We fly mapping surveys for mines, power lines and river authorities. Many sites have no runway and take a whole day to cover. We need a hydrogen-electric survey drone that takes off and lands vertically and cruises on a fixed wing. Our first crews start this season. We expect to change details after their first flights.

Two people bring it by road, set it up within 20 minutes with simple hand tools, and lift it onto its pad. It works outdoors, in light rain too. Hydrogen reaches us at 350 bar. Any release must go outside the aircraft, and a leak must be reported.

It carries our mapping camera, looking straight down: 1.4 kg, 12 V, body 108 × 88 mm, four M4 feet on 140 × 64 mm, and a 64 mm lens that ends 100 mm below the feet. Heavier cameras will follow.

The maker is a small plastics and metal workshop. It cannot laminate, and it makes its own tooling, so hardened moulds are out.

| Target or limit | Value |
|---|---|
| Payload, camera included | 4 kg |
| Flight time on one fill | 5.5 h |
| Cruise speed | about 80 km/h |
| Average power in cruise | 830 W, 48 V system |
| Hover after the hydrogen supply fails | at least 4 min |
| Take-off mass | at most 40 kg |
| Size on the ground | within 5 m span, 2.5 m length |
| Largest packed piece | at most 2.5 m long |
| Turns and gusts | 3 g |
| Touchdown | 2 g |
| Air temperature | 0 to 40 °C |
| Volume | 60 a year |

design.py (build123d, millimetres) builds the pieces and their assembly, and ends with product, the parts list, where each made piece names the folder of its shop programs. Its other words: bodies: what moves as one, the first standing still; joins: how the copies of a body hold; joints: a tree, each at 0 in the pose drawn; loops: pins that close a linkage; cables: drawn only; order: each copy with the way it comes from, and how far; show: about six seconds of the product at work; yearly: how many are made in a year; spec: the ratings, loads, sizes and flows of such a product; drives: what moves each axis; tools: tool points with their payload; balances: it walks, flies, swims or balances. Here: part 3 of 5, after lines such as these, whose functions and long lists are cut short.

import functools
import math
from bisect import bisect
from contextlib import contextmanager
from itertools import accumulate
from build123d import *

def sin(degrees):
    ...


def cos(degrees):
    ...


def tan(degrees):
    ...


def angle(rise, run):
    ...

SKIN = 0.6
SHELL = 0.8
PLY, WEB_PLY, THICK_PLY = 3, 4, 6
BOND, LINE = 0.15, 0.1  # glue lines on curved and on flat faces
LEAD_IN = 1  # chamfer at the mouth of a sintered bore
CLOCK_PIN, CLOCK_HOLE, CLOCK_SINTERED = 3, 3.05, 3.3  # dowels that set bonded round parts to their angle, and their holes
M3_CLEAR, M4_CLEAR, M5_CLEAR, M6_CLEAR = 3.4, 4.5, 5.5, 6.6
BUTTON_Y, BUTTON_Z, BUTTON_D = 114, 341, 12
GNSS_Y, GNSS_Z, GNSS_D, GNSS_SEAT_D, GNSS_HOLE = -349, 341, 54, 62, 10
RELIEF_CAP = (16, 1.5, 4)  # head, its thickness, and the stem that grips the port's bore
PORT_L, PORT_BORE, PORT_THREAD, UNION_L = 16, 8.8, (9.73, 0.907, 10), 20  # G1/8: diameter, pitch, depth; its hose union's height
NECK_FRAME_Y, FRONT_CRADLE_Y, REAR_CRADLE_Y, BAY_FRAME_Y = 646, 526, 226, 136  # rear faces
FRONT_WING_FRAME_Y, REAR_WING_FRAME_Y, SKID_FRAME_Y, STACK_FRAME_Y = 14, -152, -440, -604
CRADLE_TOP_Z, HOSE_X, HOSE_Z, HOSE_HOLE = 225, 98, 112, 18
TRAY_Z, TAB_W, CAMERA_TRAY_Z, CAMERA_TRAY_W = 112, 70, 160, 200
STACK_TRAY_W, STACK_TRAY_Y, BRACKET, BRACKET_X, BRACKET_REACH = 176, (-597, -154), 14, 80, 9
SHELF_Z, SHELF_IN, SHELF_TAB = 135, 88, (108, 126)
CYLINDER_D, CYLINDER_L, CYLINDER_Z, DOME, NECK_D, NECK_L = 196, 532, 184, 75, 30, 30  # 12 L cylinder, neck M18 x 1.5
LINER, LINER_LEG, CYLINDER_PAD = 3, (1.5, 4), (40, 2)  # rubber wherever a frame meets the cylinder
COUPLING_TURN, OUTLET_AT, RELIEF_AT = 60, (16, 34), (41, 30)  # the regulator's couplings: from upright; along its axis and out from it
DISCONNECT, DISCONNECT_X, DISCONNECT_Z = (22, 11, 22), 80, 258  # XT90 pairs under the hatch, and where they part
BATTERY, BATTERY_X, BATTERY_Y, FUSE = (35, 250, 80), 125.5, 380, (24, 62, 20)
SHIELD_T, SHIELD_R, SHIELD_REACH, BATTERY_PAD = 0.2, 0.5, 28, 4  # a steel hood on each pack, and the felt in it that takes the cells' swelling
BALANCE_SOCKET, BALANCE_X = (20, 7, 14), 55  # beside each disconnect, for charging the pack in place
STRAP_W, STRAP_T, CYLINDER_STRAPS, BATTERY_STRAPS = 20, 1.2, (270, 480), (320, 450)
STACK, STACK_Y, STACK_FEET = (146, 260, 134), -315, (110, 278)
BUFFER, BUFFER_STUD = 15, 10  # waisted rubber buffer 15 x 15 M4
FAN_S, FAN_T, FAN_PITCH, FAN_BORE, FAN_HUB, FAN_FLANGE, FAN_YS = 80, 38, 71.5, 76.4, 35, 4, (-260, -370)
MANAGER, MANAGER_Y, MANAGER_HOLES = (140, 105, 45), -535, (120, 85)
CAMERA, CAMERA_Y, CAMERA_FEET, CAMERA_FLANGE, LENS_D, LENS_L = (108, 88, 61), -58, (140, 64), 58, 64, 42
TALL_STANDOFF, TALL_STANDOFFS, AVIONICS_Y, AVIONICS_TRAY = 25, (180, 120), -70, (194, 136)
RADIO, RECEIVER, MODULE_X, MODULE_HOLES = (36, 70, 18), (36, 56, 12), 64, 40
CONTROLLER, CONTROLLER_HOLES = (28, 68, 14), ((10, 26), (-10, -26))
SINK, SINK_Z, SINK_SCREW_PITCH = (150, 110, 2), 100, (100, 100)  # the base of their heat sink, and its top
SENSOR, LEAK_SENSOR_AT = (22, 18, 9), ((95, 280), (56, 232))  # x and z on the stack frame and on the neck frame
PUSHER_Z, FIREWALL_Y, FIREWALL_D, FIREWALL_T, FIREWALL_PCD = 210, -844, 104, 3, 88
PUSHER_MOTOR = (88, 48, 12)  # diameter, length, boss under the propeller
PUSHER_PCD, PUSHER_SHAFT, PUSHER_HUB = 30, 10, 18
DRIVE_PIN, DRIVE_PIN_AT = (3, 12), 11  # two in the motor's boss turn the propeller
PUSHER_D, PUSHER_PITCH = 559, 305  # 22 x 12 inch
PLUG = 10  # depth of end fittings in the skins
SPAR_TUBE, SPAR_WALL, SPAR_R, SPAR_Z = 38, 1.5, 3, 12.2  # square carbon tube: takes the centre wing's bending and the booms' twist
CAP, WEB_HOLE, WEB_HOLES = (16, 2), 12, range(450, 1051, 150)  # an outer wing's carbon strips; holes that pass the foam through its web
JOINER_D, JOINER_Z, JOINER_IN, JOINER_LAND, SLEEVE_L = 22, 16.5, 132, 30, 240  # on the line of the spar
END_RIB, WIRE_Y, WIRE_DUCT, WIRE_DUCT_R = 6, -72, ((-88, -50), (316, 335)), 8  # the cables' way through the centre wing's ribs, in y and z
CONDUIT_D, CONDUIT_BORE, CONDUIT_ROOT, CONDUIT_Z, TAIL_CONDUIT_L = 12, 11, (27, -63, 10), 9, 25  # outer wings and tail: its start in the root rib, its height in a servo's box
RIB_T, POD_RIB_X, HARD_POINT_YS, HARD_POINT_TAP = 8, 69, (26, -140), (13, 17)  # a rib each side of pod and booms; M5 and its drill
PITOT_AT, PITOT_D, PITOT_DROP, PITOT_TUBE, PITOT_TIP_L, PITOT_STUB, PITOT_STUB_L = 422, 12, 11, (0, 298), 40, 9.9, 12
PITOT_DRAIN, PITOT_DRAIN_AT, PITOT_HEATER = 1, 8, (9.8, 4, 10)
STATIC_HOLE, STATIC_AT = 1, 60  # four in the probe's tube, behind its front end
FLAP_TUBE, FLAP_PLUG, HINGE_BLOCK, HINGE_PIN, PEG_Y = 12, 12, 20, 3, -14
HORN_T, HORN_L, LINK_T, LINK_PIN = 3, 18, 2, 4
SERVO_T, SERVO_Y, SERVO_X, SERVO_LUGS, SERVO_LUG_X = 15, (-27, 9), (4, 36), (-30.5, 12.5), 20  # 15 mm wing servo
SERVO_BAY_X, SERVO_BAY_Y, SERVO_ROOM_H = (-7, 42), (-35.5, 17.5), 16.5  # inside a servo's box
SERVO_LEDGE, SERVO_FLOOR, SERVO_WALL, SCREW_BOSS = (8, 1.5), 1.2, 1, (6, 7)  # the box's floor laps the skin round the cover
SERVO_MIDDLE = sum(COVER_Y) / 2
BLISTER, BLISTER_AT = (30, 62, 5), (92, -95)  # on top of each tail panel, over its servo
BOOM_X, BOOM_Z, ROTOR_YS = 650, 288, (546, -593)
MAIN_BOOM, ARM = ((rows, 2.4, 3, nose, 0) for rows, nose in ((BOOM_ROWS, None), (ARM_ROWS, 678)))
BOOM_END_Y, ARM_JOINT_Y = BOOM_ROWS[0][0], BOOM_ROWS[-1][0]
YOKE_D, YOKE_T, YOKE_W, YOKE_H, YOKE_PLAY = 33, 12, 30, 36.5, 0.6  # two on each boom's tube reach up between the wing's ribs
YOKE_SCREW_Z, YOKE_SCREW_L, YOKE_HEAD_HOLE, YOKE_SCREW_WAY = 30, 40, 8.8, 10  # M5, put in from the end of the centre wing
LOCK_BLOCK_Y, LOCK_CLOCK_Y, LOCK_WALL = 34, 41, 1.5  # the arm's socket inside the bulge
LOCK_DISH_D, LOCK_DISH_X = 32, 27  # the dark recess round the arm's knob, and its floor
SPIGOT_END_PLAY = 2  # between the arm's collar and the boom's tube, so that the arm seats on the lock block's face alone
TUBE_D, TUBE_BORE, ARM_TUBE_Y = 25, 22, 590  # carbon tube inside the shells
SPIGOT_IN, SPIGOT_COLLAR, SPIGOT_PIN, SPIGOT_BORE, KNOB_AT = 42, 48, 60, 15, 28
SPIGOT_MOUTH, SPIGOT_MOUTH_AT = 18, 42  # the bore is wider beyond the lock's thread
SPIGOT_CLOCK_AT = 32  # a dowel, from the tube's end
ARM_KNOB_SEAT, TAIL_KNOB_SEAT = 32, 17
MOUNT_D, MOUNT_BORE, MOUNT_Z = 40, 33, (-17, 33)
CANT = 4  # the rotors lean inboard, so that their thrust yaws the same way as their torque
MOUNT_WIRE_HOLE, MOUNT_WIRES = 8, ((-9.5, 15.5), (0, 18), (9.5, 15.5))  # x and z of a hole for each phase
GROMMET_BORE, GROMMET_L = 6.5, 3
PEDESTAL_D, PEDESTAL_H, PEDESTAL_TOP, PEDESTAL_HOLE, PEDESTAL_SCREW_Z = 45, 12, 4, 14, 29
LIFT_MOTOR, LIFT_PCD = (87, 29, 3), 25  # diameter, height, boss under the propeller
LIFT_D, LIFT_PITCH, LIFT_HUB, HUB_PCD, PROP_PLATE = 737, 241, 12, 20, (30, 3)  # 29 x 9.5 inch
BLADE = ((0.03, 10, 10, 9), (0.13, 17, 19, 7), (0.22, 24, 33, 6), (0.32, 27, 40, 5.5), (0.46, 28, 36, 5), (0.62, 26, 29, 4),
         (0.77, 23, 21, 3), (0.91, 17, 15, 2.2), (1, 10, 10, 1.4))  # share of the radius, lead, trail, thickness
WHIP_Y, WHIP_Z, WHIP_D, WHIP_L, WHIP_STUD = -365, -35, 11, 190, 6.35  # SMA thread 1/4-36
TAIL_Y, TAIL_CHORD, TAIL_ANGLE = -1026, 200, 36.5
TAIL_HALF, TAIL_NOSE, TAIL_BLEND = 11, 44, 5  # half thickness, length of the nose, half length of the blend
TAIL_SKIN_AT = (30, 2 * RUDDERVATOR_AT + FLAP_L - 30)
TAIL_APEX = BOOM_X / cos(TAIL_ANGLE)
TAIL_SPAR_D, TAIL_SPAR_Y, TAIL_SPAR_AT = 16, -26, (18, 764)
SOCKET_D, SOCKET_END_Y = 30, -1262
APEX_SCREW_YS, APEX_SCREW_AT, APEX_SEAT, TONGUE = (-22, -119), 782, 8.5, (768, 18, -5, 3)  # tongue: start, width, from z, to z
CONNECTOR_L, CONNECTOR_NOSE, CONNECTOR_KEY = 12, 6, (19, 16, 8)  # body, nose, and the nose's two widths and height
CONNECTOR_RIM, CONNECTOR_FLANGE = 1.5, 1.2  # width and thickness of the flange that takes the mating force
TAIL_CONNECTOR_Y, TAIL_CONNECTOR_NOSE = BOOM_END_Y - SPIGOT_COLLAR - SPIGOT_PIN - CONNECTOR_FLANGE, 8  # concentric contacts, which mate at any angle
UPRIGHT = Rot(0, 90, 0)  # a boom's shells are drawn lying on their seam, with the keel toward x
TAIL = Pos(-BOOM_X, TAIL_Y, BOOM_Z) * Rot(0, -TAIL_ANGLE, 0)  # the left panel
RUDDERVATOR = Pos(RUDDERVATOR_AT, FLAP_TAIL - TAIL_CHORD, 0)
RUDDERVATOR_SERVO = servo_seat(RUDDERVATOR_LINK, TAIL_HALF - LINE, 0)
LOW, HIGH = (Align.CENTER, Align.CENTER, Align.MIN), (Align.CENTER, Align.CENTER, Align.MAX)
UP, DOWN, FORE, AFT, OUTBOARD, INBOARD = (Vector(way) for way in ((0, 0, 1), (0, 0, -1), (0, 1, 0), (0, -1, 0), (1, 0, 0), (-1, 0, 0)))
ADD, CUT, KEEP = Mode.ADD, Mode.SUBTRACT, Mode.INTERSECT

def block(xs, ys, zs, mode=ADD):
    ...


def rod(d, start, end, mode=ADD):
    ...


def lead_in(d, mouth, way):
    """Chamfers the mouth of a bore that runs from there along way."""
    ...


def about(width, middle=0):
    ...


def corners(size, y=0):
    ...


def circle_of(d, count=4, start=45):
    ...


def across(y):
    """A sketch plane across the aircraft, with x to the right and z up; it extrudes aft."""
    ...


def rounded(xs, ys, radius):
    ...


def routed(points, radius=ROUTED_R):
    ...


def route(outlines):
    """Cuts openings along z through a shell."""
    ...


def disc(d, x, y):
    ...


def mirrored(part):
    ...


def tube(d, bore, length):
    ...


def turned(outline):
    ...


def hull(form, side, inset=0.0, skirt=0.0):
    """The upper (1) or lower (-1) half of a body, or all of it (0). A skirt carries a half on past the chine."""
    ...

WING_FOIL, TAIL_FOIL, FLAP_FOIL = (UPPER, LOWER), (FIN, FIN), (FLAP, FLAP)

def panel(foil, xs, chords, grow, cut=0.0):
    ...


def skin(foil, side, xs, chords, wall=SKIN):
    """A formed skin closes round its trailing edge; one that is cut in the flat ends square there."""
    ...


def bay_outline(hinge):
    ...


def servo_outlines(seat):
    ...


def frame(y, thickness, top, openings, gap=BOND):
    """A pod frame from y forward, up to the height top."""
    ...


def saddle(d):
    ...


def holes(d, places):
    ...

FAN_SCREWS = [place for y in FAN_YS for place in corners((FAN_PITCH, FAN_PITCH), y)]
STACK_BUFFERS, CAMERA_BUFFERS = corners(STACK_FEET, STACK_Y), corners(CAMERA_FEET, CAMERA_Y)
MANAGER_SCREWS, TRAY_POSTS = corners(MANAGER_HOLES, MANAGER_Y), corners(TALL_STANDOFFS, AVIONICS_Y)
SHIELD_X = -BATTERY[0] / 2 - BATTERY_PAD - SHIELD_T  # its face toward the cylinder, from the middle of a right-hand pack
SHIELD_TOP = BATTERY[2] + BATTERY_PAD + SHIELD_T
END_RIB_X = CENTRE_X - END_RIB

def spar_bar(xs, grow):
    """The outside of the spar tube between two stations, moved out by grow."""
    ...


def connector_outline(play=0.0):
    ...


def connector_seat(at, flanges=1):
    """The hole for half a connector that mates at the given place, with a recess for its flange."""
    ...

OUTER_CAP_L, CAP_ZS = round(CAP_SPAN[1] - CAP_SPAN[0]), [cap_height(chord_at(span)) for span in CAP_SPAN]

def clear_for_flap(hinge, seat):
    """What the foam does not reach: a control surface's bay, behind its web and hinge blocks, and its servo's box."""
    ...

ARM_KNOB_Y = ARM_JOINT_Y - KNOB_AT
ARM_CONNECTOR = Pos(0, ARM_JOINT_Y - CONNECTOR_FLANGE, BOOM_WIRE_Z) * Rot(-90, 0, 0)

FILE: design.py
def make_boom_yoke():
    with BuildPart() as yoke:
        with BuildSketch(across(YOKE_T / 2)):
            Circle(YOKE_D / 2)
            add(rounded(about(YOKE_W), (0, YOKE_H), 1))
            Circle(TUBE_D / 2 + 0.15, mode=CUT)
        extrude(amount=YOKE_T)
        rod(M5_CLEAR, *((x, 0, YOKE_SCREW_Z) for x in about(YOKE_W)), CUT)
        rod(CLOCK_HOLE, (0, 0, 0), (YOKE_D, 0, 0), CUT)
    return yoke.part


def make_lock_block():
    """Bonded on the tube's end inside the bulge: the socket for the arm's spigot, the seat of its knob and of its connector."""
    on_knob = lambda x: (x, ARM_KNOB_Y, 0)
    with BuildPart() as piece:
        block(about(100), (ARM_JOINT_Y - 3, ARM_JOINT_Y), about(100))
        block(about(100), (ARM_KNOB_Y, ARM_JOINT_Y), about(LOCK_WALL))
        for side in (1, -1):
            rod(LOCK_DISH_D + 6, on_knob(side * (LOCK_DISH_X - LOCK_WALL)), on_knob(side * 50))
            rod(LOCK_DISH_D, on_knob(side * LOCK_DISH_X), on_knob(side * 50), CUT)
        extrude(ARM_CONNECTOR * connector_outline(-3), amount=6, dir=AFT)
        add(UPRIGHT * hull(MAIN_BOOM, 0, SHELL + BOND), mode=KEEP)
        rod(TUBE_D + 4, (0, LOCK_BLOCK_Y, 0), (0, ARM_JOINT_Y, 0))
        rod(12, on_knob(-ARM_KNOB_SEAT), on_knob(ARM_KNOB_SEAT))
        rod(8, (0, LOCK_CLOCK_Y, 0), (YOKE_D / 2, LOCK_CLOCK_Y, 0))
        rod(TUBE_D + 0.2, (0, LOCK_BLOCK_Y, 0), (0, ARM_JOINT_Y, 0), CUT)
        lead_in(TUBE_D + 0.2 - LEAD_IN, (0, ARM_JOINT_Y, 0), AFT)
        rod(CLOCK_SINTERED, (0, LOCK_CLOCK_Y, 0), (YOKE_D, LOCK_CLOCK_Y, 0), CUT)
        rod(M5_CLEAR, on_knob(-50), on_knob(50), CUT)
        connector_seat(ARM_CONNECTOR * Pos(0, 0, CONNECTOR_FLANGE), flanges=2)
    return piece.part


def make_boom_spigot():
    bore, pin, collar, end = SPIGOT_BORE / 2, TUBE_BORE / 2 - 0.05, TUBE_D / 2, SPIGOT_COLLAR + SPIGOT_PIN
    mouth = SPIGOT_MOUTH / 2
    with BuildPart() as spigot:
        add(turned([(bore, -SPIGOT_IN), (pin - 1, -SPIGOT_IN), (pin, 1 - SPIGOT_IN), (pin, 0), (collar, 0), (collar, SPIGOT_COLLAR - 0.5),
                    (collar - 0.5, SPIGOT_COLLAR), (pin, SPIGOT_COLLAR), (pin, end - 1), (pin - 1, end), (mouth, end),
                    (mouth, SPIGOT_MOUTH_AT), (bore, SPIGOT_MOUTH_AT - (mouth - bore) / tan(59))]))
        rod(5, (0, 0, KNOB_AT), (0, TUBE_D, KNOB_AT), CUT)  # M5
        rod(CLOCK_HOLE, (0, 0, -SPIGOT_CLOCK_AT), (0, TUBE_D, -SPIGOT_CLOCK_AT), CUT)
    return spigot.part


def make_motor_mount():
    (low, high), r, bore = MOUNT_Z, MOUNT_D / 2, MOUNT_BORE / 2
    with BuildPart() as mount:
        add(turned([(bore, low), (r, low), (r, high - 0.5), (r - 0.5, high), (bore, high)]))
        rod(TUBE_D + 0.1, (0, -MOUNT_D, 0), (0, MOUNT_D, 0), CUT)
        for x, z in MOUNT_WIRES:
            rod(MOUNT_WIRE_HOLE, (x, -MOUNT_D, z), (x, MOUNT_D, z), CUT)
        rod(CLOCK_HOLE, (0, 0, 0), (MOUNT_D * cos(CANT), 0, -MOUNT_D * sin(CANT)), CUT)  # lies level, and so sets the lean
        for x, y in circle_of(2 * MOUNT_D):
            rod(3, (0, 0, PEDESTAL_SCREW_Z), (x, y, PEDESTAL_SCREW_Z), CUT)  # M3
    return mount.part


def make_motor_pedestal():
    r, bore, top = PEDESTAL_D / 2, MOUNT_D / 2 + 0.05, MOUNT_Z[1]
    low, high = top + PEDESTAL_TOP - PEDESTAL_H, top + PEDESTAL_TOP
    with BuildPart() as cup:
        add(turned([(PEDESTAL_HOLE / 2, top), (bore, top), (bore, low), (r, low), (r, high - 0.5), (r - 0.5, high), (PEDESTAL_HOLE / 2, high)]))
        with Locations(*[(x, y, top) for x, y in circle_of(LIFT_PCD)]):
            Cylinder(M4_CLEAR / 2, PEDESTAL_TOP, align=LOW, mode=CUT)
        for x, y in circle_of(2 * MOUNT_D):
            rod(M3_CLEAR, (0, 0, PEDESTAL_SCREW_Z), (x, y, PEDESTAL_SCREW_Z), CUT)
    return cup.part


def make_propeller_plate():
    with BuildPart() as plate:
        with BuildSketch():
            Circle(PROP_PLATE[0] / 2)
            add(holes(M3_CLEAR, circle_of(HUB_PCD)) + [disc(8, 0, 0)], mode=CUT)
        extrude(amount=PROP_PLATE[1])
    return plate.part


# ---------------------------------------------------------------- tail

TAIL_MIDDLE = sum(TAIL_SKIN_AT) / 2


def tail_outlines(side):
    lower = servo_outlines(RUDDERVATOR * RUDDERVATOR_SERVO) if side < 0 else []
    return [Pos(-TAIL_MIDDLE, 0) * outline for outline in (bay_outline(RUDDERVATOR), *lower)]


def tail_skin(side):
    with BuildPart() as sheet:
        add(skin(TAIL_FOIL, side, [span - TAIL_MIDDLE for span in TAIL_SKIN_AT], (TAIL_CHORD, TAIL_CHORD)))
        route(tail_outlines(side))
    return sheet.part


def make_tail_upper_skin():
    return tail_skin(1)


def make_left_tail_lower_skin():
    return tail_skin(-1)


def make_right_tail_lower_skin():
    return mirrored(tail_skin(-1))


def tail_part(spans, grow, cut=0.0):
    return panel(TAIL_FOIL, spans, (TAIL_CHORD, TAIL_CHORD), grow, cut)


TAIL_CONDUIT = (RUDDERVATOR * RUDDERVATOR_SERVO * Pos(SERVO_BAY_X[0] - TAIL_CONDUIT_L, SERVO_MIDDLE, CONDUIT_Z)).position  # it starts here, in the socket

def make_servo_blister():
    (width, length, height), top = BLISTER, TAIL_HALF + SKIN
    radius = (width**2 / 4 + height**2) / (2 * height)
    with BuildPart() as blister:
        for inset, mode in ((0, ADD), (SERVO_WALL, CUT)):
            with BuildSketch(Plane.XY.offset(top + height - radius)):
                with BuildLine():
                    ends = [(radius - inset - 4 * height, y) for y in about(2 * length, BLISTER_AT[1])]
                    ThreePointArc(ends[0], (radius - inset, BLISTER_AT[1]), ends[1])
                    Polyline(ends[1], (0, ends[1][1]), (0, ends[0][1]), ends[0])
                make_face()
            revolve(axis=Axis((0, 0, top + height - radius), (0, 1, 0)), mode=mode)
        split(bisect_by=Plane.XY, keep=Keep.TOP)
        add(tail_part(about(2 * width + 20), SKIN + BOND), mode=CUT)
    return blister.part


def make_left_tail_foam():
    """Poured from the open apex end, while the panel is clamped in a two-part mould of its section."""
    rooms = clear_for_flap(RUDDERVATOR, RUDDERVATOR_SERVO)
    with BuildPart() as foam:
        add(tail_part((TAIL_SKIN_AT[0] + PLUG + LINE, TAIL_SKIN_AT[1] - PLUG - LINE), -BOND, 8))
        rod(TAIL_SPAR_D + LINE, *((span, TAIL_SPAR_Y, 0) for span in TAIL_SPAR_AT), CUT)
        add(rooms, mode=CUT)
        rod(CONDUIT_D + LINE, TAIL_CONDUIT, TAIL_CONDUIT + OUTBOARD * TAIL_CONDUIT_L, CUT)
    return foam.part


def make_right_tail_foam():
    return mirrored(make_left_tail_foam())


def make_left_tail_socket():
    front, end, r = BOOM_END_Y - TAIL_Y, SOCKET_END_Y - TAIL_Y, SOCKET_D / 2
    root, knob = TAIL_SKIN_AT[0], Vector(0, front - KNOB_AT, 0)
    up, shoulder = Vector(sin(TAIL_ANGLE), 0, cos(TAIL_ANGLE)), TAIL_CONNECTOR_Y - CONNECTOR_L - TAIL_Y  # the plug seats on it
    with BuildPart() as socket:
        with BuildSketch():
            with BuildLine():
                Polyline((0, end), (0, front), (r, front), (r, end + 70))
                TangentArc((r, end + 70), (5, end), tangent=(0, -1))
                Line((5, end), (0, end))
            make_face()
        revolve(axis=Axis.Y)
        add(tail_part((0, root - BOND), SKIN))
        add(tail_part((root - 2, root + PLUG), -BOND, 15))
        rod(12, knob, knob + up * TAIL_KNOB_SEAT)
        with BuildPart(mode=CUT):  # pocket, less the bosses of the spar and the conduit
            add(tail_part((r + 2, root + PLUG + 1), -1.5, 40))
            block((0, 60), about(CONDUIT_D + 3, TAIL_CONDUIT.Y), (-20, 20), CUT)
            block((0, 60), (TAIL_SPAR_Y - 11, 5), (-20, 20), CUT)
        rod(TAIL_SPAR_D + 0.2, (TAIL_SPAR_AT[0], TAIL_SPAR_Y, 0), (60, TAIL_SPAR_Y, 0), CUT)
        rod(TUBE_D + 0.2, (0, front, 0), (0, front - SPIGOT_COLLAR, 0), CUT)
        lead_in(TUBE_D + 0.2 - LEAD_IN, (0, front, 0), (0, -1, 0))
        rod(TUBE_BORE + 0.1, (0, front, 0), (0, shoulder, 0), CUT)
        rod(TUBE_BORE - 4, (0, front, 0), (0, end + 70, 0), CUT)
        rod(SOCKET_D - 5, (0, shoulder - 4, 0), (0, end + 70, 0), CUT)
        rod(M5_CLEAR, knob, knob + up * 30, CUT)
        add(Solid.make_cone(r - 2.5, 3.5, 64, Plane((0, end + 70, 0), z_dir=(0, -1, 0))), mode=CUT)
        rod(CONDUIT_D + 0.2, TAIL_CONDUIT + INBOARD * LINE, TAIL_CONDUIT + OUTBOARD * PLUG, CUT)
        rod(CONDUIT_BORE, TAIL_CONDUIT, (0, TAIL_CONDUIT.Y, TAIL_CONDUIT.Z), CUT)  # way for the servo's lead
    return socket.part


def make_right_tail_socket():
    return mirrored(make_left_tail_socket())


def apex_fitting():
    start = TAIL_SKIN_AT[1]
    mitre = lambda short: Plane((TAIL_APEX - short / cos(TAIL_ANGLE), 0, 0), z_dir=(-cos(TAIL_ANGLE), 0, sin(TAIL_ANGLE)))
    with BuildPart() as fitting:
        add(tail_part((start + BOND, TAIL_APEX + 20), SKIN))
        split(bisect_by=mitre(0), keep=Keep.TOP)
        add(tail_part((start - PLUG, start + 2), -BOND, 15))
        with BuildPart(mode=CUT):  # pocket, less the two bosses
            add(tail_part((start - PLUG - 1, TAIL_APEX + 20), -1.2, 30))
            split(bisect_by=mitre(2), keep=Keep.TOP)
            block((0, 900), (TAIL_SPAR_Y - 11, APEX_SCREW_YS[0] + TONGUE[1] / 2 + 3), (-20, 20), CUT)
            block((TONGUE[0] - 3, 900), about(TONGUE[1] + 6, APEX_SCREW_YS[1]), (-20, 20), CUT)
        rod(TAIL_SPAR_D + 0.2, (700, TAIL_SPAR_Y, 0), (TAIL_SPAR_AT[1], TAIL_SPAR_Y, 0), CUT)
    return fitting.part


def make_left_apex_fitting():
    start, width, low, high = TONGUE
    with BuildPart() as fitting:
        add(apex_fitting())
        for y in APEX_SCREW_YS:
            block((start - 0.5, 900), about(width + 0.4, y), (low - 0.2, high + 0.05), CUT)
            rod(M4_CLEAR, (APEX_SCREW_AT, y, 0), (APEX_SCREW_AT, y, 20), CUT)
            rod(8.4, (APEX_SCREW_AT, y, APEX_SEAT), (APEX_SCREW_AT, y, 20), CUT)
    return fitting.part


def make_right_apex_fitting():
    start, width, low, high = TONGUE
    with BuildPart() as tongues:
        for y in APEX_SCREW_YS:
            block((start, TAIL_APEX + 6), about(width, y), (low, high))
            rod(5, (APEX_SCREW_AT, y, -20), (APEX_SCREW_AT, y, 20), CUT)  # M4 insert
    with BuildPart() as fitting:
        add(mirrored(apex_fitting()))
        add(opposite(TAIL).inverse() * TAIL * tongues.part)
    return fitting.part


# ---------------------------------------------------------------- bought parts

def screw(head, head_h, d, length, dome=False):
    """A socket screw that bears on z = 0: ISO 4762, or with a dome ISO 7380."""
    r, tip = d / 2, 0.12 * d
    with BuildPart() as piece:
        with BuildSketch(Plane.XZ):
            with BuildLine():
                Polyline((0, head_h), (0, -length), (r - tip, -length), (r, tip - length), (r, 0), (head / 2, 0), (head / 2, head_h * (0.15 if dome else 0.9)))
                top = (0.39 * d if dome else head / 2 - 0.1 * head_h, head_h)
                RadiusArc((head / 2, head_h * (0.15 if dome else 0.9)), top, -(0.6 * head if dome else 0.1 * head_h + 0.2))
                Line(top, (0, head_h))
            make_face()
        revolve(axis=Axis.Z)
        with BuildSketch(Plane.XY.offset(head_h)):
            RegularPolygon(d * (0.31 if dome else 0.39), 6, major_radius=False)
        extrude(amount=-0.55 * head_h, mode=CUT)
    return piece.part


def make_cap_screw(d, length):
    return screw({3: 5.5, 4: 7, 5: 8.5, 6: 10}[d], d, d, length)


def make_button_screw(d, length):
    return screw(1.9 * d, 0.55 * d, d, length, dome=True)


def make_countersunk_screw():
    with BuildPart() as piece:
        add(turned([(0, -20), (1.6, -20), (2, -19.6), (2, -2.48), (4.48, 0), (0, 0)]))  # ISO 10642 M4 x 20
        with BuildSketch():
            RegularPolygon(1.25, 6, major_radius=False)
        extrude(amount=-1.8, mode=CUT)
    return piece.part


def make_tapping_screw():
    with BuildPart() as piece:
        add(turned([(0, -6.5), (0.2, -6.5), (1.1, -4.74), (1.1, 0), (2.1, 0), (2.1, 1.06), (1.4, 1.83), (0, 1.83)]))  # 2.2 x 6.5
        with Locations((0, 0, 1.83)):
            Box(2, 0.5, 1.6, mode=CUT)
            Box(0.5, 2, 1.6, mode=CUT)
    return piece.part


def make_shoulder_screw():
    grip = LINK_T + 0.4
    with BuildPart() as piece:
        add(turned([(0, -HORN_T), (1.2, -HORN_T), (1.5, 0.3 - HORN_T), (1.5, 0), (LINK_PIN / 2, 0), (LINK_PIN / 2, grip), (3.5, grip), (3.5, grip + 1.8), (0, grip + 1.8)]))
        with Locations((0, 0, grip + 1.8)):
            Box(8, 0.8, 1.8, mode=CUT)
    return piece.part


def make_thumb_screw(length):
    with BuildPart() as piece:
        add(turned([(0, -length), (2, -length), (2.5, 0.5 - length), (2.5, 0), (5, 0), (5, 7.5), (9.5, 7.5), (10, 8), (10, 11), (9.5, 11.5), (0, 11.5)]))  # DIN 464 M5
        with Locations((0, 0, 9.5)), PolarLocations(10, 24):
            Box(0.7, 0.7, 4, rotation=(0, 0, 45), mode=CUT)
    return piece.part


def make_dowel(d, length):
    r, tip = d / 2, d / 10
    return turned([(0, 0), (r - tip, 0), (r, tip), (r, length - tip), (r - tip, length), (0, length)])


def make_hexagon(flats, thread, length):
    """A nut, or a standoff tapped right through."""
    with BuildPart() as piece:
        with BuildSketch():
            RegularPolygon(flats / 2, 6, major_radius=False)
            Circle(thread / 2, mode=CUT)
        extrude(amount=length)
    return piece.part


def make_lock_nut(d):
    flats, steel, height = {3: (5.5, 2.4, 4), 4: (7, 3.2, 5)}[d]  # ISO 10511
    with BuildPart() as nut:
        add(make_hexagon(flats, d, steel))
        add(turned([(d / 2, steel), (0.47 * flats, steel), (0.4 * flats, height), (d / 2, height)]))
    return nut.part


def make_insert(d, length):
    return turned([(d / 2, -length), (d / 2 + 0.5, -length), (d / 2 + 0.5, 0), (d / 2, 0)])


def make_buffer():
    r = BUFFER / 2
    half = [(0, -BUFFER_STUD), (1.5, -BUFFER_STUD), (2, 0.5 - BUFFER_STUD), (2, 0), (r, 0), (r, 2), (r - 2.5, 5)]
    return turned([*half, *((radius, BUFFER - z) for radius, z in half[::-1])])


def stator(size, pitch_circle):
    d, height, _ = size
    with BuildPart() as piece:
        add(turned([(5, 0), (27, 0), (27, 3), (18, 5), (18, 10), (11, 10), (11, height - 4.05), (7.5, height - 4.05), (7.5, 4), (5, 4)]))  # base and bearing tube
        with BuildSketch(Plane.XY.offset(7)):
            Circle(d / 2 - 4.5)
            Circle(d / 2 - 16, mode=CUT)
            with PolarLocations(d / 2 - 8, 18):
                Rectangle(9, 1.6, mode=CUT)  # slots between the wound teeth
        extrude(amount=height - 11.5)
        with Locations((0, 0, 7)), PolarLocations(d / 4, 4):
            Box(d / 2 - 26, 5, 3, align=LOW)
        with Locations(*circle_of(pitch_circle)):
            Cylinder(2, 8, align=LOW, mode=CUT)  # M4
    return piece.part


def bell(size, stud):
    d, height, boss = size
    r, seat = d / 2, height + boss
    with BuildPart() as piece:
        add(turned([(0, 4.05), (7.47, 4.05), (7.47, height - 4), (15, height - 4), (15, height - 3), (r - 4, height - 3), (r - 4, 7), (r, 7), (r, height - 2),
                    (r - 2, height), (15, height), (15, seat), (5, seat), (5, seat + stud - 0.8), (4.2, seat + stud), (0, seat + stud)]))
        with Locations((0, 0, height - 1.5)), PolarLocations(r - 17, 6):
            Cylinder(9.5, 4, mode=CUT)  # windows between the spokes
    return piece.part


def make_lift_stator():
    return stator(LIFT_MOTOR, LIFT_PCD)


def make_lift_bell():
    with BuildPart() as piece:
        add(bell(LIFT_MOTOR, 6))
        with Locations(*[(x, y, sum(LIFT_MOTOR[1:])) for x, y in circle_of(HUB_PCD)]):
            Cylinder(1.5, 6, align=HIGH, mode=CUT)  # M3
    return piece.part


def make_pusher_stator():
    return stator(PUSHER_MOTOR, PUSHER_PCD)


def make_pusher_bell():
    with BuildPart() as piece:
        add(bell(PUSHER_MOTOR, PUSHER_HUB + 14))
        with Locations((0, 0, sum(PUSHER_MOTOR[1:]))), GridLocations(2 * DRIVE_PIN_AT, 0, 2, 1):
            Cylinder(DRIVE_PIN[0] / 2, DRIVE_PIN[1] / 2, align=HIGH, mode=CUT)
    return piece.part


def propeller(d, pitch, hub, width):
    """Two blades along y, for turning anticlockwise and pulling toward +z."""
    sections = []
    for share, lead, trail, thick in BLADE:
        r = share * d / 2
        twist = angle(pitch, 2 * math.pi * r) * min(share / 0.3, 1) ** 1.5
        lead, trail = lead * width / cos(twist), trail * width / cos(twist)
        nose, tail = Vector(-lead, 0, 0), Vector(trail, 0, 0)
        sides = [Edge.make_spline([nose, *(nose + (tail - nose) * along + Vector(0, 0, thick * high) for along, high in points), tail], parameters=[0, 1, 2, 3, 4])
                 for points in (((0.08, 0.4), (0.32, 0.65), (0.66, 0.45)), ((0.08, -0.28), (0.32, -0.35), (0.66, -0.2)))]
        sections.append(Pos(0, r, hub / 2) * Rot(0, twist, 0) * Wire(sides))
    blade = Solid.make_loft(sections)
    with BuildPart() as piece:
        Cylinder(16, hub, align=LOW)
        with PolarLocations(0, 2):
            add(blade)
        Cylinder(5.03, 3 * hub, mode=CUT)
    return piece.part


@functools.cache
def make_anticlockwise_propeller():
    with BuildPart() as piece:
        add(propeller(LIFT_D, LIFT_PITCH, LIFT_HUB, 1))
        with Locations(*circle_of(HUB_PCD)):
            Cylinder(1.6, 3 * LIFT_HUB, mode=CUT)
    return piece.part


def make_clockwise_propeller():
    return mirrored(make_anticlockwise_propeller())


def make_pusher_propeller():
    with BuildPart() as piece:
        add(mirrored(propeller(PUSHER_D, PUSHER_PITCH, PUSHER_HUB, 0.62)))  # turns so as to tighten its nut
        with GridLocations(0, 2 * DRIVE_PIN_AT, 1, 2):
            Cylinder(DRIVE_PIN[0] / 2 + 0.05, 3 * PUSHER_HUB, mode=CUT)
    return piece.part


def case(size, thread, places, depth, fins=0):
    """An electronics case that stands on z = 0, with tapped holes in its base."""
    with BuildPart() as piece:
        extrude(rounded(about(size[0]), about(size[1]), 3), amount=size[2])
        if fins:
            with Locations((0, 0, size[2])), GridLocations(size[0] / (fins + 1), 0, fins, 1):
                Box(size[0] / (fins + 1) * 0.55, size[1], size[2] / 5, align=HIGH, mode=CUT)
        with Locations(*places):
            Cylinder(thread / 2, depth, align=LOW, mode=CUT)
    return piece.part


MODULE_TAPS = [(0, y) for y in about(MODULE_HOLES)]


def make_controller():
    return case(CONTROLLER, 3.2, CONTROLLER_HOLES, CONTROLLER[2])


def make_power_manager():
    return case(MANAGER, 4, corners(MANAGER_HOLES), 8, fins=13)


def make_radio():
    return case(RADIO, 3, MODULE_TAPS, 6, fins=6)


def make_receiver():
    return case(RECEIVER, 3, MODULE_TAPS, 6)


def make_air_data_sensor():
    with BuildPart() as piece:
        Box(*SENSOR, align=LOW)
        for x in (0, -6):  # total and static pressure
            rod(3, (x, SENSOR[1] / 2, 5), (x, SENSOR[1] / 2 + 5, 5))
    return piece.part


def make_leak_sensor():
    with BuildPart() as piece:
        Box(*SENSOR, align=LOW)
        Cylinder(4.5, SENSOR[2] + 6, align=LOW)
    return piece.part


def make_pitot_heater():
    return tube(*PITOT_HEATER)


def make_battery_fuse():
    with BuildPart() as holder:
        extrude(rounded(about(FUSE[0]), about(FUSE[1]), 3), amount=FUSE[2])
        fillet(holder.edges().group_by(Axis.Z)[-1], 2)
    return holder.part


def make_stack():
    (width, length, height), plate = STACK, 14
    with BuildPart() as stack:
        Box(width - 6, length, height - 3, align=LOW)
        with Locations((0, 0, height - 3)), GridLocations(0, 9, 1, 25):
            Box(width - 30, 4, 12, align=HIGH, mode=CUT)  # air channels, which run right through between the cells
        with GridLocations(0, length - plate, 1, 2):
            Box(width, plate, height, align=LOW)  # end plates
        for side in (1, -1):
            block(about(width - 10), (side * length / 2, side * (STACK_FEET[1] / 2 + 8)), (0, 3))  # feet
            for z in (25, height - 25):
                rod(5, (side * (width / 2 - 3), -length / 2, z), (side * (width / 2 - 3), length / 2, z))  # tie rods
            rod(10, (side * 25, -length / 2, height - 30), (side * 25, -length / 2 - 10, height - 30))  # terminals
        rod(10, (-30, length / 2, 70), (-30, length / 2 + 14, 70))  # hydrogen inlet
        rod(20, (25, -length / 2, 70), (25, -length / 2 - 20, 70))  # purge valve
        with Locations(*corners(STACK_FEET)):
            Cylinder(M4_CLEAR / 2, 8, mode=CUT)
    return stack.part


def make_fan_frame():
    with BuildPart() as fan:
        with BuildSketch(Plane.XY, Plane.XY.offset(FAN_T - FAN_FLANGE)):
            RectangleRounded(FAN_S, FAN_S, 3.5)
        extrude(amount=FAN_FLANGE)
        Cylinder(FAN_S / 2 - 0.2, FAN_T, align=LOW)
        Cylinder(FAN_BORE / 2, FAN_T, align=LOW, mode=CUT)
        Cylinder(FAN_HUB / 2, 3, align=LOW)
        Cylinder(4, 12, align=LOW)
        for size in ((FAN_BORE + 1, 4), (4, FAN_BORE + 1)):
            Box(*size, 3, align=LOW)  # struts
        with Locations(*corners((FAN_PITCH, FAN_PITCH))):
            Cylinder(2.15, FAN_T, align=LOW, mode=CUT)
    return fan.part


def make_fan_rotor():
    with BuildPart() as rotor:
        with PolarLocations((FAN_BORE + FAN_HUB) / 4 - 2, 7), Locations((0, 0, FAN_T / 2 + 2)):
            Box((FAN_BORE - FAN_HUB) / 2, 32, 1.2, rotation=(58, 0, 0))
        rod(FAN_HUB, (0, 0, 3.4), (0, 0, FAN_T - 0.5))
        Cylinder(4.03, 12.05, align=LOW, mode=CUT)
    return rotor.part


def make_cylinder():
    r, end = CYLINDER_D / 2, CYLINDER_L - NECK_L
    with BuildPart() as vessel:
        for wall, mode in ((0, ADD), (4, CUT)):
            with BuildSketch(Plane.XZ):
                with BuildLine():
                    rear = EllipticalCenterArc((0, DOME), r - wall, DOME - wall, start_angle=270, arc_size=90)
                    front = EllipticalCenterArc((0, end - DOME), r - wall, DOME - wall, start_angle=0, arc_size=90)
                    Line(rear @ 1, front @ 0)
                    Line(front @ 1, rear @ 0)
                make_face()
            revolve(axis=Axis.Z, mode=mode)
        rod(NECK_D, (0, 0, end - 8), (0, 0, CYLINDER_L))
        rod(18, (0, 0, end - 10), (0, 0, CYLINDER_L), CUT)
    return vessel.part


def make_regulator():
    """Its own y is up, so that the couplings face the hatch."""
    with BuildPart() as piece:
        add(turned([(0, -20), (8, -20), (9, -19), (9, 0), (21, 0), (21, 30), (17, 34), (17, 48), (14, 51), (0, 51)]))
        for side, (z, reach) in ((1, OUTLET_AT), (1, RELIEF_AT), (-1, OUTLET_AT)):  # outlet, relief, filling port
            rod(10, (0, 0, z), (side * reach * sin(COUPLING_TURN), reach * cos(COUPLING_TURN), z))
        rod(16, (0, 0, OUTLET_AT[0]), (0, -38, OUTLET_AT[0]))  # pressure sensor and shut-off coil
    return piece.part


def liner(d):
    """Rubber channel on the edge of a frame that stands from y = 0 forward."""
    leg, depth = LINER_LEG
    with BuildPart() as piece:
        for inner, front, width, mode in ((d, WEB_PLY + leg, WEB_PLY + 2 * leg, ADD), (d + 2 * LINER, WEB_PLY, WEB_PLY, CUT)):
            with BuildSketch(across(front)):
                add(saddle(d + 2 * (LINER + depth)))
                add(saddle(inner), mode=CUT)
            extrude(amount=width, mode=mode)
        block(about(400), about(40), (0, CRADLE_TOP_Z), KEEP)
    return piece.part


def make_cradle_liner():
    return liner(CYLINDER_D)


def make_neck_liner():
    return liner(NECK_D)


def make_disc(d, thickness):
    with BuildPart() as piece:
        Cylinder(d / 2, thickness, align=LOW)
    return piece.part


def union(bore):
    with BuildPart() as piece:
        rod(PORT_THREAD[0], (0, 0, -7), (0, 0, UNION_L - 2))
        for flats, low, high in ((14, 0, 6), (12, 9, UNION_L)):  # body and nut
            with BuildSketch(Plane.XY.offset(low)):
                RegularPolygon(flats / 2, 6, major_radius=False)
            extrude(amount=high - low)
        rod(bore, (0, 0, -7), (0, 0, UNION_L), CUT)
        rod(6, (0, 0, 9), (0, 0, UNION_L), CUT)
    return piece.part


def make_hose_union():
    return union(4)


def make_relief_union():
    return union(4.8)


def make_relief_cap():
    (head, thickness, stem), r = RELIEF_CAP, PORT_BORE / 2 + 0.1
    return turned([(0, 0), (r - 1, 0), (r - 1, -stem), (r - 0.4, -stem), (r, 0.8 - stem), (r, 0), (head / 2, 0), (head / 2, thickness), (0, thickness)])


def disconnect(plug):
    """Half an XT90 pair; the halves meet at z = 0, the plug above."""
    width, depth, length = DISCONNECT
    with BuildPart() as half:
        extrude(rounded(about(width), about(depth), 2), amount=length if plug else -length)
        play = 0 if plug else 0.1
        extrude(rounded(about(width - 3 + play), about(depth - 3 + play), 1.5), amount=-10 - play, mode=ADD if plug else CUT)
    return half.part


def make_battery_socket():
    return disconnect(False)


def make_battery_plug():
    return disconnect(True)


def make_battery():
    with BuildPart() as pack:
        with BuildSketch(across(BATTERY[1] / 2)):
            RectangleRounded(BATTERY[0], BATTERY[2], 3, align=(Align.CENTER, Align.MIN))
        extrude(amount=BATTERY[1])
    return pack.part


def make_battery_pad():
    """Folded over the pack's top, it keeps the shield's steel off the cells."""
    with BuildPart() as felt:
        extrude(Plane.XZ * rounded((SHIELD_X + SHIELD_T, SHIELD_X + SHIELD_REACH), (1, SHIELD_TOP - SHIELD_T), 1), amount=BATTERY[1] / 2, both=True)
        block(about(BATTERY[0]), about(BATTERY[1]), (0, BATTERY[2]), CUT)
    return felt.part


def make_balance_socket():
    width, depth, length = BALANCE_SOCKET
    with BuildPart() as socket:
        extrude(rounded(about(width), about(depth), 1), amount=-length)
        extrude(rounded(about(width - 2), about(depth - 2), 0.5), amount=-6, mode=CUT)
    return socket.part


def make_battery_strap():
    """Round the shelf, the shield and the pack's bare flank."""
    flank, edge, under = BATTERY[0] / 2, SHIELD_X + SHIELD_REACH, -PLY
    with BuildPart() as strap:
        with BuildSketch(across(STRAP_W / 2)):
            loop = Polygon((SHIELD_X, under), (flank, under), (flank, BATTERY[2] - 1.5), (flank - 1.5, BATTERY[2]), (edge, SHIELD_TOP), (SHIELD_X, SHIELD_TOP), align=None)
            offset(amount=STRAP_T)
            add(loop, mode=CUT)
        extrude(amount=STRAP_W)
    return strap.part


def make_cylinder_strap():
    touch = 2 * angle(CYLINDER_Z - SHELF_Z, CYLINDER_D / 2)
    with BuildPart() as strap:
        with BuildSketch(across(STRAP_W / 2)):
            for r, mode in ((CYLINDER_D / 2 + STRAP_T, ADD), (CYLINDER_D / 2, CUT)):
                with BuildLine():
                    ThreePointArc((r, 0), (0, r), (-r, 0))
                    ThreePointArc((r * cos(touch), -r * sin(touch)), (0, -r), (-r * cos(touch), -r * sin(touch)))
                    for side in (1, -1):
                        Polyline((side * r, 0), (side * r, -r * tan(touch / 2)), (side * r * cos(touch), -r * sin(touch)))
                make_face(mode=mode)
        extrude(amount=STRAP_W)
    return strap.part


def make_camera():
    with BuildPart() as camera:
        with BuildSketch():
            add(rounded(about(CAMERA_FEET[0] + 18), about(CAMERA[1]), 8))
            add(holes(M4_CLEAR, corners(CAMERA_FEET)), mode=CUT)
        extrude(amount=3)
        extrude(Pos(0, 0, -CAMERA_FLANGE) * rounded(about(CAMERA[0]), about(CAMERA[1]), 8), amount=CAMERA[2])
        rod(LENS_D, (0, 0, -CAMERA_FLANGE), (0, 0, -CAMERA_FLANGE - LENS_L))
        rod(LENS_D - 10, (0, 0, 4 - CAMERA_FLANGE - LENS_L), (0, 0, -CAMERA_FLANGE - LENS_L), CUT)
    return camera.part


def make_gnss_antenna():
    with BuildPart() as antenna:
        Cylinder(GNSS_D / 2, 11, align=LOW)
        fillet(antenna.edges().group_by(Axis.Z)[-1], 8)
        Cylinder(GNSS_HOLE / 2 - 1, 10, align=HIGH)
    return antenna.part


def make_whip_antenna():
    return turned([(0, -8), (WHIP_STUD / 2, -8), (WHIP_STUD / 2, 0), (WHIP_D / 2, 0), (WHIP_D / 2, 30), (4.5, 40), (3, WHIP_L - 2), (1.5, WHIP_L), (0, WHIP_L)])


def make_push_button():
    return turned([(0, -16), (BUTTON_D / 2, -16), (BUTTON_D / 2, 0), (9, 0), (9, 1), (8, 2), (5, 2), (5, 3), (0, 3)])


def make_servo_case():
    with BuildPart() as servo:
        with BuildSketch(Plane.XY.offset(-SERVO_X[1])):
            add(rounded(about(SERVO_T), SERVO_Y, 1.5))
        extrude(amount=SERVO_X[1] - SERVO_X[0])
        block(about(2), (SERVO_LUGS[0] - 3.5, SERVO_LUGS[1] + 3.5), about(9, -SERVO_LUG_X))
        for y in SERVO_LUGS:
            rod(2.5, (-2, y, -SERVO_LUG_X), (2, y, -SERVO_LUG_X), CUT)
        rod(6, (0, 0, -12), (0, 0, 0), CUT)
    return servo.part


def make_servo_output():
    with BuildPart() as output:
        with BuildSketch():
            with Locations((0, -HORN_L / 2)):
                SlotCenterToCenter(HORN_L, 8, rotation=90)
            add(disc(3, 0, -HORN_L), mode=CUT)  # M3
        extrude(amount=HORN_T / 2, both=True)
        rod(5.94, (0, 0, -11.95), (0, 0, 0))  # 25-tooth spline
    return output.part


BOOM_TUBE_L, ARM_TUBE_L = ARM_JOINT_Y - SPIGOT_COLLAR - SPIGOT_END_PLAY - BOOM_END_Y, ARM_TUBE_Y - ARM_JOINT_Y
FLAP_TUBE_L, TAIL_SPAR_L, JOINER_L, SPAR_L = 622, TAIL_SPAR_AT[1] - TAIL_SPAR_AT[0] - 1, 365, 2 * END_RIB_X - 1


def make_centre_spar():
    with BuildPart() as spar:
        add(spar_bar(about(SPAR_L), 0))
        add(spar_bar(about(SPAR_L), -SPAR_WALL), mode=CUT)
    return spar.part


def make_outer_cap():
    with BuildPart() as strip:
        Box(OUTER_CAP_L, *CAP)
    return strip.part


def make_joiner():
    bore, r = JOINER_D / 2 - 2, JOINER_D / 2 - 0.05
    return turned([(bore, 0), (r - LEAD_IN, 0), (r, LEAD_IN), (r, JOINER_L - 3 * LEAD_IN), (r - LEAD_IN, JOINER_L), (bore, JOINER_L)])


def make_sleeve():
    return tube(TUBE_D, JOINER_D, SLEEVE_L)


def make_flap_tube():
    return tube(FLAP_TUBE, FLAP_TUBE - 2, FLAP_TUBE_L)


def make_tail_spar():
    return tube(TAIL_SPAR_D, TAIL_SPAR_D - 2, TAIL_SPAR_L)


def make_conduit(start, end):
    return tube(CONDUIT_D, CONDUIT_BORE, end - start)


def make_pitot_tube():
    length = PITOT_TUBE[1] - PITOT_TUBE[0]
    with BuildPart() as piece:
        add(tube(PITOT_D, PITOT_D - 2, length))
        for x, y in circle_of(2 * PITOT_D):
            rod(STATIC_HOLE, (0, 0, length - STATIC_AT), (x, y, length - STATIC_AT), CUT)
    return piece.part


def make_arm_tube():
    with BuildPart() as piece:
        add(tube(TUBE_D, TUBE_BORE, ARM_TUBE_L))
        for z in (SPIGOT_CLOCK_AT, ROTOR_YS[0] - ARM_JOINT_Y):
            rod(CLOCK_HOLE, (-TUBE_D, 0, z), (TUBE_D, 0, z), CUT)
    return piece.part


def connector(body, flange, nose, plug):
    """One half of a connector; the halves meet at z = 0, the plug above."""
    with BuildPart() as half:
        for outline, length in ((body, CONNECTOR_L), (flange, CONNECTOR_FLANGE)):
            extrude(Pos(0, 0, LINE if plug else -length) * outline, amount=length - LINE, dir=(0, 0, 1))
        extrude(Pos(0, 0, LINE) * nose, amount=CONNECTOR_NOSE + (0 if plug else 0.5), dir=(0, 0, -1), mode=ADD if plug else CUT)
    return half.part


def joint_connector(plug):
    wide, narrow, height = (size - (0.3 if plug else 0) for size in CONNECTOR_KEY)
    nose = routed([(-narrow / 2, -height / 2), (narrow / 2, -height / 2), (wide / 2, height / 2), (-wide / 2, height / 2)], 1.5)
    return connector(connector_outline(LINE), connector_outline(-CONNECTOR_RIM), nose, plug)


def make_joint_socket():
    return joint_connector(False)


def make_joint_plug():
    return joint_connector(True)


def make_boom_end_socket():
    return connector(*(disc(d, 0, 0) for d in (SPIGOT_MOUTH - LINE, SPIGOT_MOUTH + 2 * CONNECTOR_RIM, TAIL_CONNECTOR_NOSE + 0.3)), False)


def make_tail_plug():
    return connector(*(disc(d, 0, 0) for d in (TUBE_BORE, TUBE_BORE, TAIL_CONNECTOR_NOSE)), True)


def make_grommet():
    return tube(MOUNT_WIRE_HOLE, GROMMET_BORE, GROMMET_L)


def make_washer():
    return tube(20, 10.5, 2)  # ISO 7089 M10


def make_boom_tube():
    with BuildPart() as piece:
        add(tube(TUBE_D, TUBE_BORE, BOOM_TUBE_L))
        for d, z in ((MOUNT_WIRE_HOLE, WIRE_Y - BOOM_END_Y), (CLOCK_HOLE, SPIGOT_CLOCK_AT)):  # the tail servo's lead, and dowels
            rod(d, (0, 0, z), (0, -TUBE_D, z), CUT)
        for y in (ROTOR_YS[1], *HARD_POINT_YS, LOCK_CLOCK_Y):
            rod(CLOCK_HOLE, *((x, 0, y - BOOM_END_Y) for x in about(2 * TUBE_D)), CUT)
    return piece.part


def opposite(place):
    """The place on the other side of the aircraft, for a mirrored piece or one that is symmetric about its own YZ plane."""
    plane = Plane(place)
    o, x, z = plane.origin, plane.x_dir, plane.z_dir
    return Plane((-o.X, o.Y, o.Z), (x.X, -x.Y, -x.Z), (-z.X, z.Y, z.Z)).location


# ---------------------------------------------------------------- putting it together

AT, JOINS, BODIES, JOINTS, LOOPS, DRIVES = {}, [], {"airframe": []}, [], [], []
STEPS = [[]]  # the main order, and the groups that are open
HERE, OVER, ABOUT = Location(), Rot(0, 180, 0), Rot(0, 0, 180)


def facing(point, way):
    return Plane(point, z_dir=way).location


def listed(vector):
    return [round(value, 4) for value in vector]


@contextmanager
def group(name):
    """What is fitted inside is built aside, and brought in as one."""
    STEPS.append([])
    yield "@" + name
    steps = STEPS.pop()
    STEPS[0].append({"group": name, "steps": steps})


class Jig:
    """A frame to build in. A mirrored jig builds the other hand."""

    def __init__(self, frame=HERE, mirror=False):
        self.frame, self.mirror = frame, mirror

    def __mul__(self, place):
        return Jig(self.frame * place, self.mirror)

    def point(self, *point):
        x, y, z = (self.frame * Pos(*point)).position
        return Vector(-x if self.mirror else x, y, z)

    def way(self, way):
        return self.point(*way) - self.point(0, 0, 0)

    def put(self, piece, place=HERE, other_hand=HERE):
        at = self.frame * place
        AT.setdefault(piece, []).append(opposite(at) * other_hand if self.mirror else at)
        return f"{piece}-{len(AT[piece])}"

    def bring(self, copies, way=None, travel=0, glue=(), **more):
        copies = [copies] if isinstance(copies, str) else copies
        STEPS[-1].append({"put": copies, **({"from": listed(self.way(way)), "travel": travel} if way else {}), **more})
        join("glue", copies, glue)

    def fit(self, piece, place=HERE, way=None, travel=0, glue=(), other_hand=HERE, **more):
        """Places one copy, or one at each of a list of places, as a step of the order."""
        several = isinstance(place, list)
        copies = [self.put(piece, at, other_hand) for at in (place if several else [place])]
        self.bring(copies, way, travel, glue, **more)
        return copies if several else copies[0]

    def screw(self, piece, seats, way, travel=30):
        return self.fit(piece, [facing(seat, way) for seat in seats], way, travel)

    def hinge(self, name, on, moves, point, way, **more):
        JOINTS.append({"name": name, "type": "hinge", "on": on, "moves": moves, "at": listed(self.point(*point)), "axis": listed(self.way(way)), **more})


def join(how, copies, others):
    JOINS.extend([copy, other, how] for copy in copies for other in others)


def level(places, z):
    return [(x, y, z) for x, y in places]


def standing(places, z):
    return [Pos(x, y, z) for x, y in places]


def drive(joint, by, rated, peak, speed):
    DRIVES.append({"joint": joint, "by": by, "rated": rated, "peak": peak, "speed": speed})


WORLD = Jig()
TRAY_TOP, CAMERA_TRAY_TOP = TRAY_Z + PLY, CAMERA_TRAY_Z + PLY
AVIONICS_Z = CAMERA_TRAY_TOP + BUFFER + TALL_STANDOFF
AVIONICS_TOP, STACK_Z, POWER_BOARD_Z = AVIONICS_Z + PLY, TRAY_TOP + BUFFER, SINK_Z + TALL_STANDOFF
# High behind the stack and beside the regulator, where hydrogen would gather
LEAK_SENSORS = [Pos(x, y, z) * Rot(turn, 0, 0) for (x, z), y, turn in zip(LEAK_SENSOR_AT, (STACK_FRAME_Y - LINE, NECK_FRAME_Y + WEB_PLY + LINE), (90, -90))]
DISCONNECT_Y = BAY_FRAME_Y + WEB_PLY + LINE + DISCONNECT[1] / 2
DISCONNECTS = [Pos(side * DISCONNECT_X, DISCONNECT_Y, DISCONNECT_Z) for side in (1, -1)]
BALANCE_Y, FUSE_X = BAY_FRAME_Y + WEB_PLY + LINE + BALANCE_SOCKET[1] / 2, SHIELD_X + SHIELD_REACH / 2


def fit_buffers(feet, tray_top):
    WORLD.fit("Rubber buffer", standing(feet, tray_top), UP, 30)
    WORLD.screw("Buffer nut", level(feet, tray_top - PLY), DOWN)


def mount_on_buffers(piece, y, feet, tray_top, travel):
    WORLD.fit(piece, Pos(0, y, tray_top + BUFFER), UP, travel)
    WORLD.screw("Buffer nut", level(feet, tray_top + BUFFER + 3), UP, 140)

def build_trays():
    with group("camera deck") as camera:
        WORLD.fit("Camera tray", Pos(0, 0, CAMERA_TRAY_Z))
        fit_buffers(CAMERA_BUFFERS, CAMERA_TRAY_TOP)
        WORLD.fit("Gel buffer", standing(TRAY_POSTS, CAMERA_TRAY_TOP), UP, 30)
        WORLD.screw("Buffer nut", level(TRAY_POSTS, CAMERA_TRAY_Z), DOWN, 40)
        WORLD.fit("Tray standoff", standing(TRAY_POSTS, CAMERA_TRAY_TOP + BUFFER), UP, 50)
    with group("fuel cell deck") as fuel_cell:
        tray = WORLD.fit("Stack tray", Pos(0, 0, TRAY_Z))
        for name, y in zip(("front fan", "rear fan"), FAN_YS):
            place = Pos(0, y, TRAY_Z - FAN_T)
            frame, BODIES[name] = WORLD.put("Fan frame", place), [WORLD.put("Fan rotor", place)]
            WORLD.bring([frame, *BODIES[name]], DOWN, 40)
            WORLD.hinge(name, "airframe", name, place.position, UP)
        WORLD.screw("Fan screw, thread lock", level(FAN_SCREWS, TRAY_TOP), UP)
        for x, y in FAN_SCREWS:
            WORLD.fit("Fan nut", facing((x, y, TRAY_Z - FAN_FLANGE), DOWN), path=[[0, 0, -7], [math.copysign(60, x), 0, 0]])
        WORLD.fit("Power manager", Pos(0, MANAGER_Y, TRAY_TOP), UP, 60)
        WORLD.screw("Tray screw, thread lock", level(MANAGER_SCREWS, TRAY_Z), DOWN, 40)
        WORLD.fit("Stack seal", Pos(0, STACK_Y, TRAY_TOP), UP, 60, [tray])
        fit_buffers(STACK_BUFFERS, TRAY_TOP)
        mount_on_buffers("Fuel cell stack", STACK_Y, STACK_BUFFERS, TRAY_TOP, 150)
    return camera, fuel_cell


def build_pusher():
    base, front = Vector(0, FIREWALL_Y, PUSHER_Z), FIREWALL_Y + FIREWALL_T
    on_face = lambda pitch_circle, y: [(x, y, PUSHER_Z + z) for x, z in circle_of(pitch_circle)]
    hub = base + AFT * (sum(PUSHER_MOTOR[1:]) + PUSHER_HUB)
    with group("pusher drive") as pusher:
        frame = WORLD.fit("Pusher frame")
        join("press", WORLD.screw("Threaded insert", on_face(FIREWALL_PCD, FIREWALL_Y), FORE), [frame])
        WORLD.fit("Firewall", Pos(base) * Rot(-90, 0, 0), FORE, 30)
        WORLD.screw("Firewall screw, thread lock", on_face(FIREWALL_PCD, front), FORE)
        motor = [WORLD.put(piece, Pos(base) * Rot(90, 0, 0)) for piece in ("Pusher motor stator", "Pusher motor rotor")]
        WORLD.bring(motor, AFT, 30)
        WORLD.screw("Firewall screw, thread lock", on_face(PUSHER_PCD, front), FORE)
        pins = WORLD.screw("Drive pin", [hub + FORE * (PUSHER_HUB + DRIVE_PIN[1] / 2) + OUTBOARD * x for x in about(2 * DRIVE_PIN_AT)], AFT, 40)
        join("glue", pins, motor[1:])
        BODIES["pusher"] = [motor[1], *pins, WORLD.fit("Pusher propeller", Pos(hub) * Rot(-90, 0, 0) * Rot(0, 0, 90), AFT, 40),
                            WORLD.fit("Propeller washer", facing(hub, AFT), AFT, 30), WORLD.fit("Spinner nut, thread lock", facing(hub + AFT * 2, AFT), AFT, 30)]
    WORLD.hinge("pusher", "airframe", "pusher", base, AFT)
    drive("pusher", motor, 1.5, 3, 6000 * 6)
    return pusher, frame


def fit_brackets(frame, y, way):
    """Two brackets for the stack's tray, on the face of a frame that looks along way."""
    places = [(x, y) for x in about(2 * BRACKET_X)]
    brackets = WORLD.fit("Tray bracket", [at * (ABOUT if way is FORE else HERE) for at in standing(places, TRAY_Z)], way, 20, [frame])
    for insert, bracket in zip(WORLD.screw("Threaded insert", level(places, TRAY_Z), UP), brackets):
        join("press", [insert], [bracket])
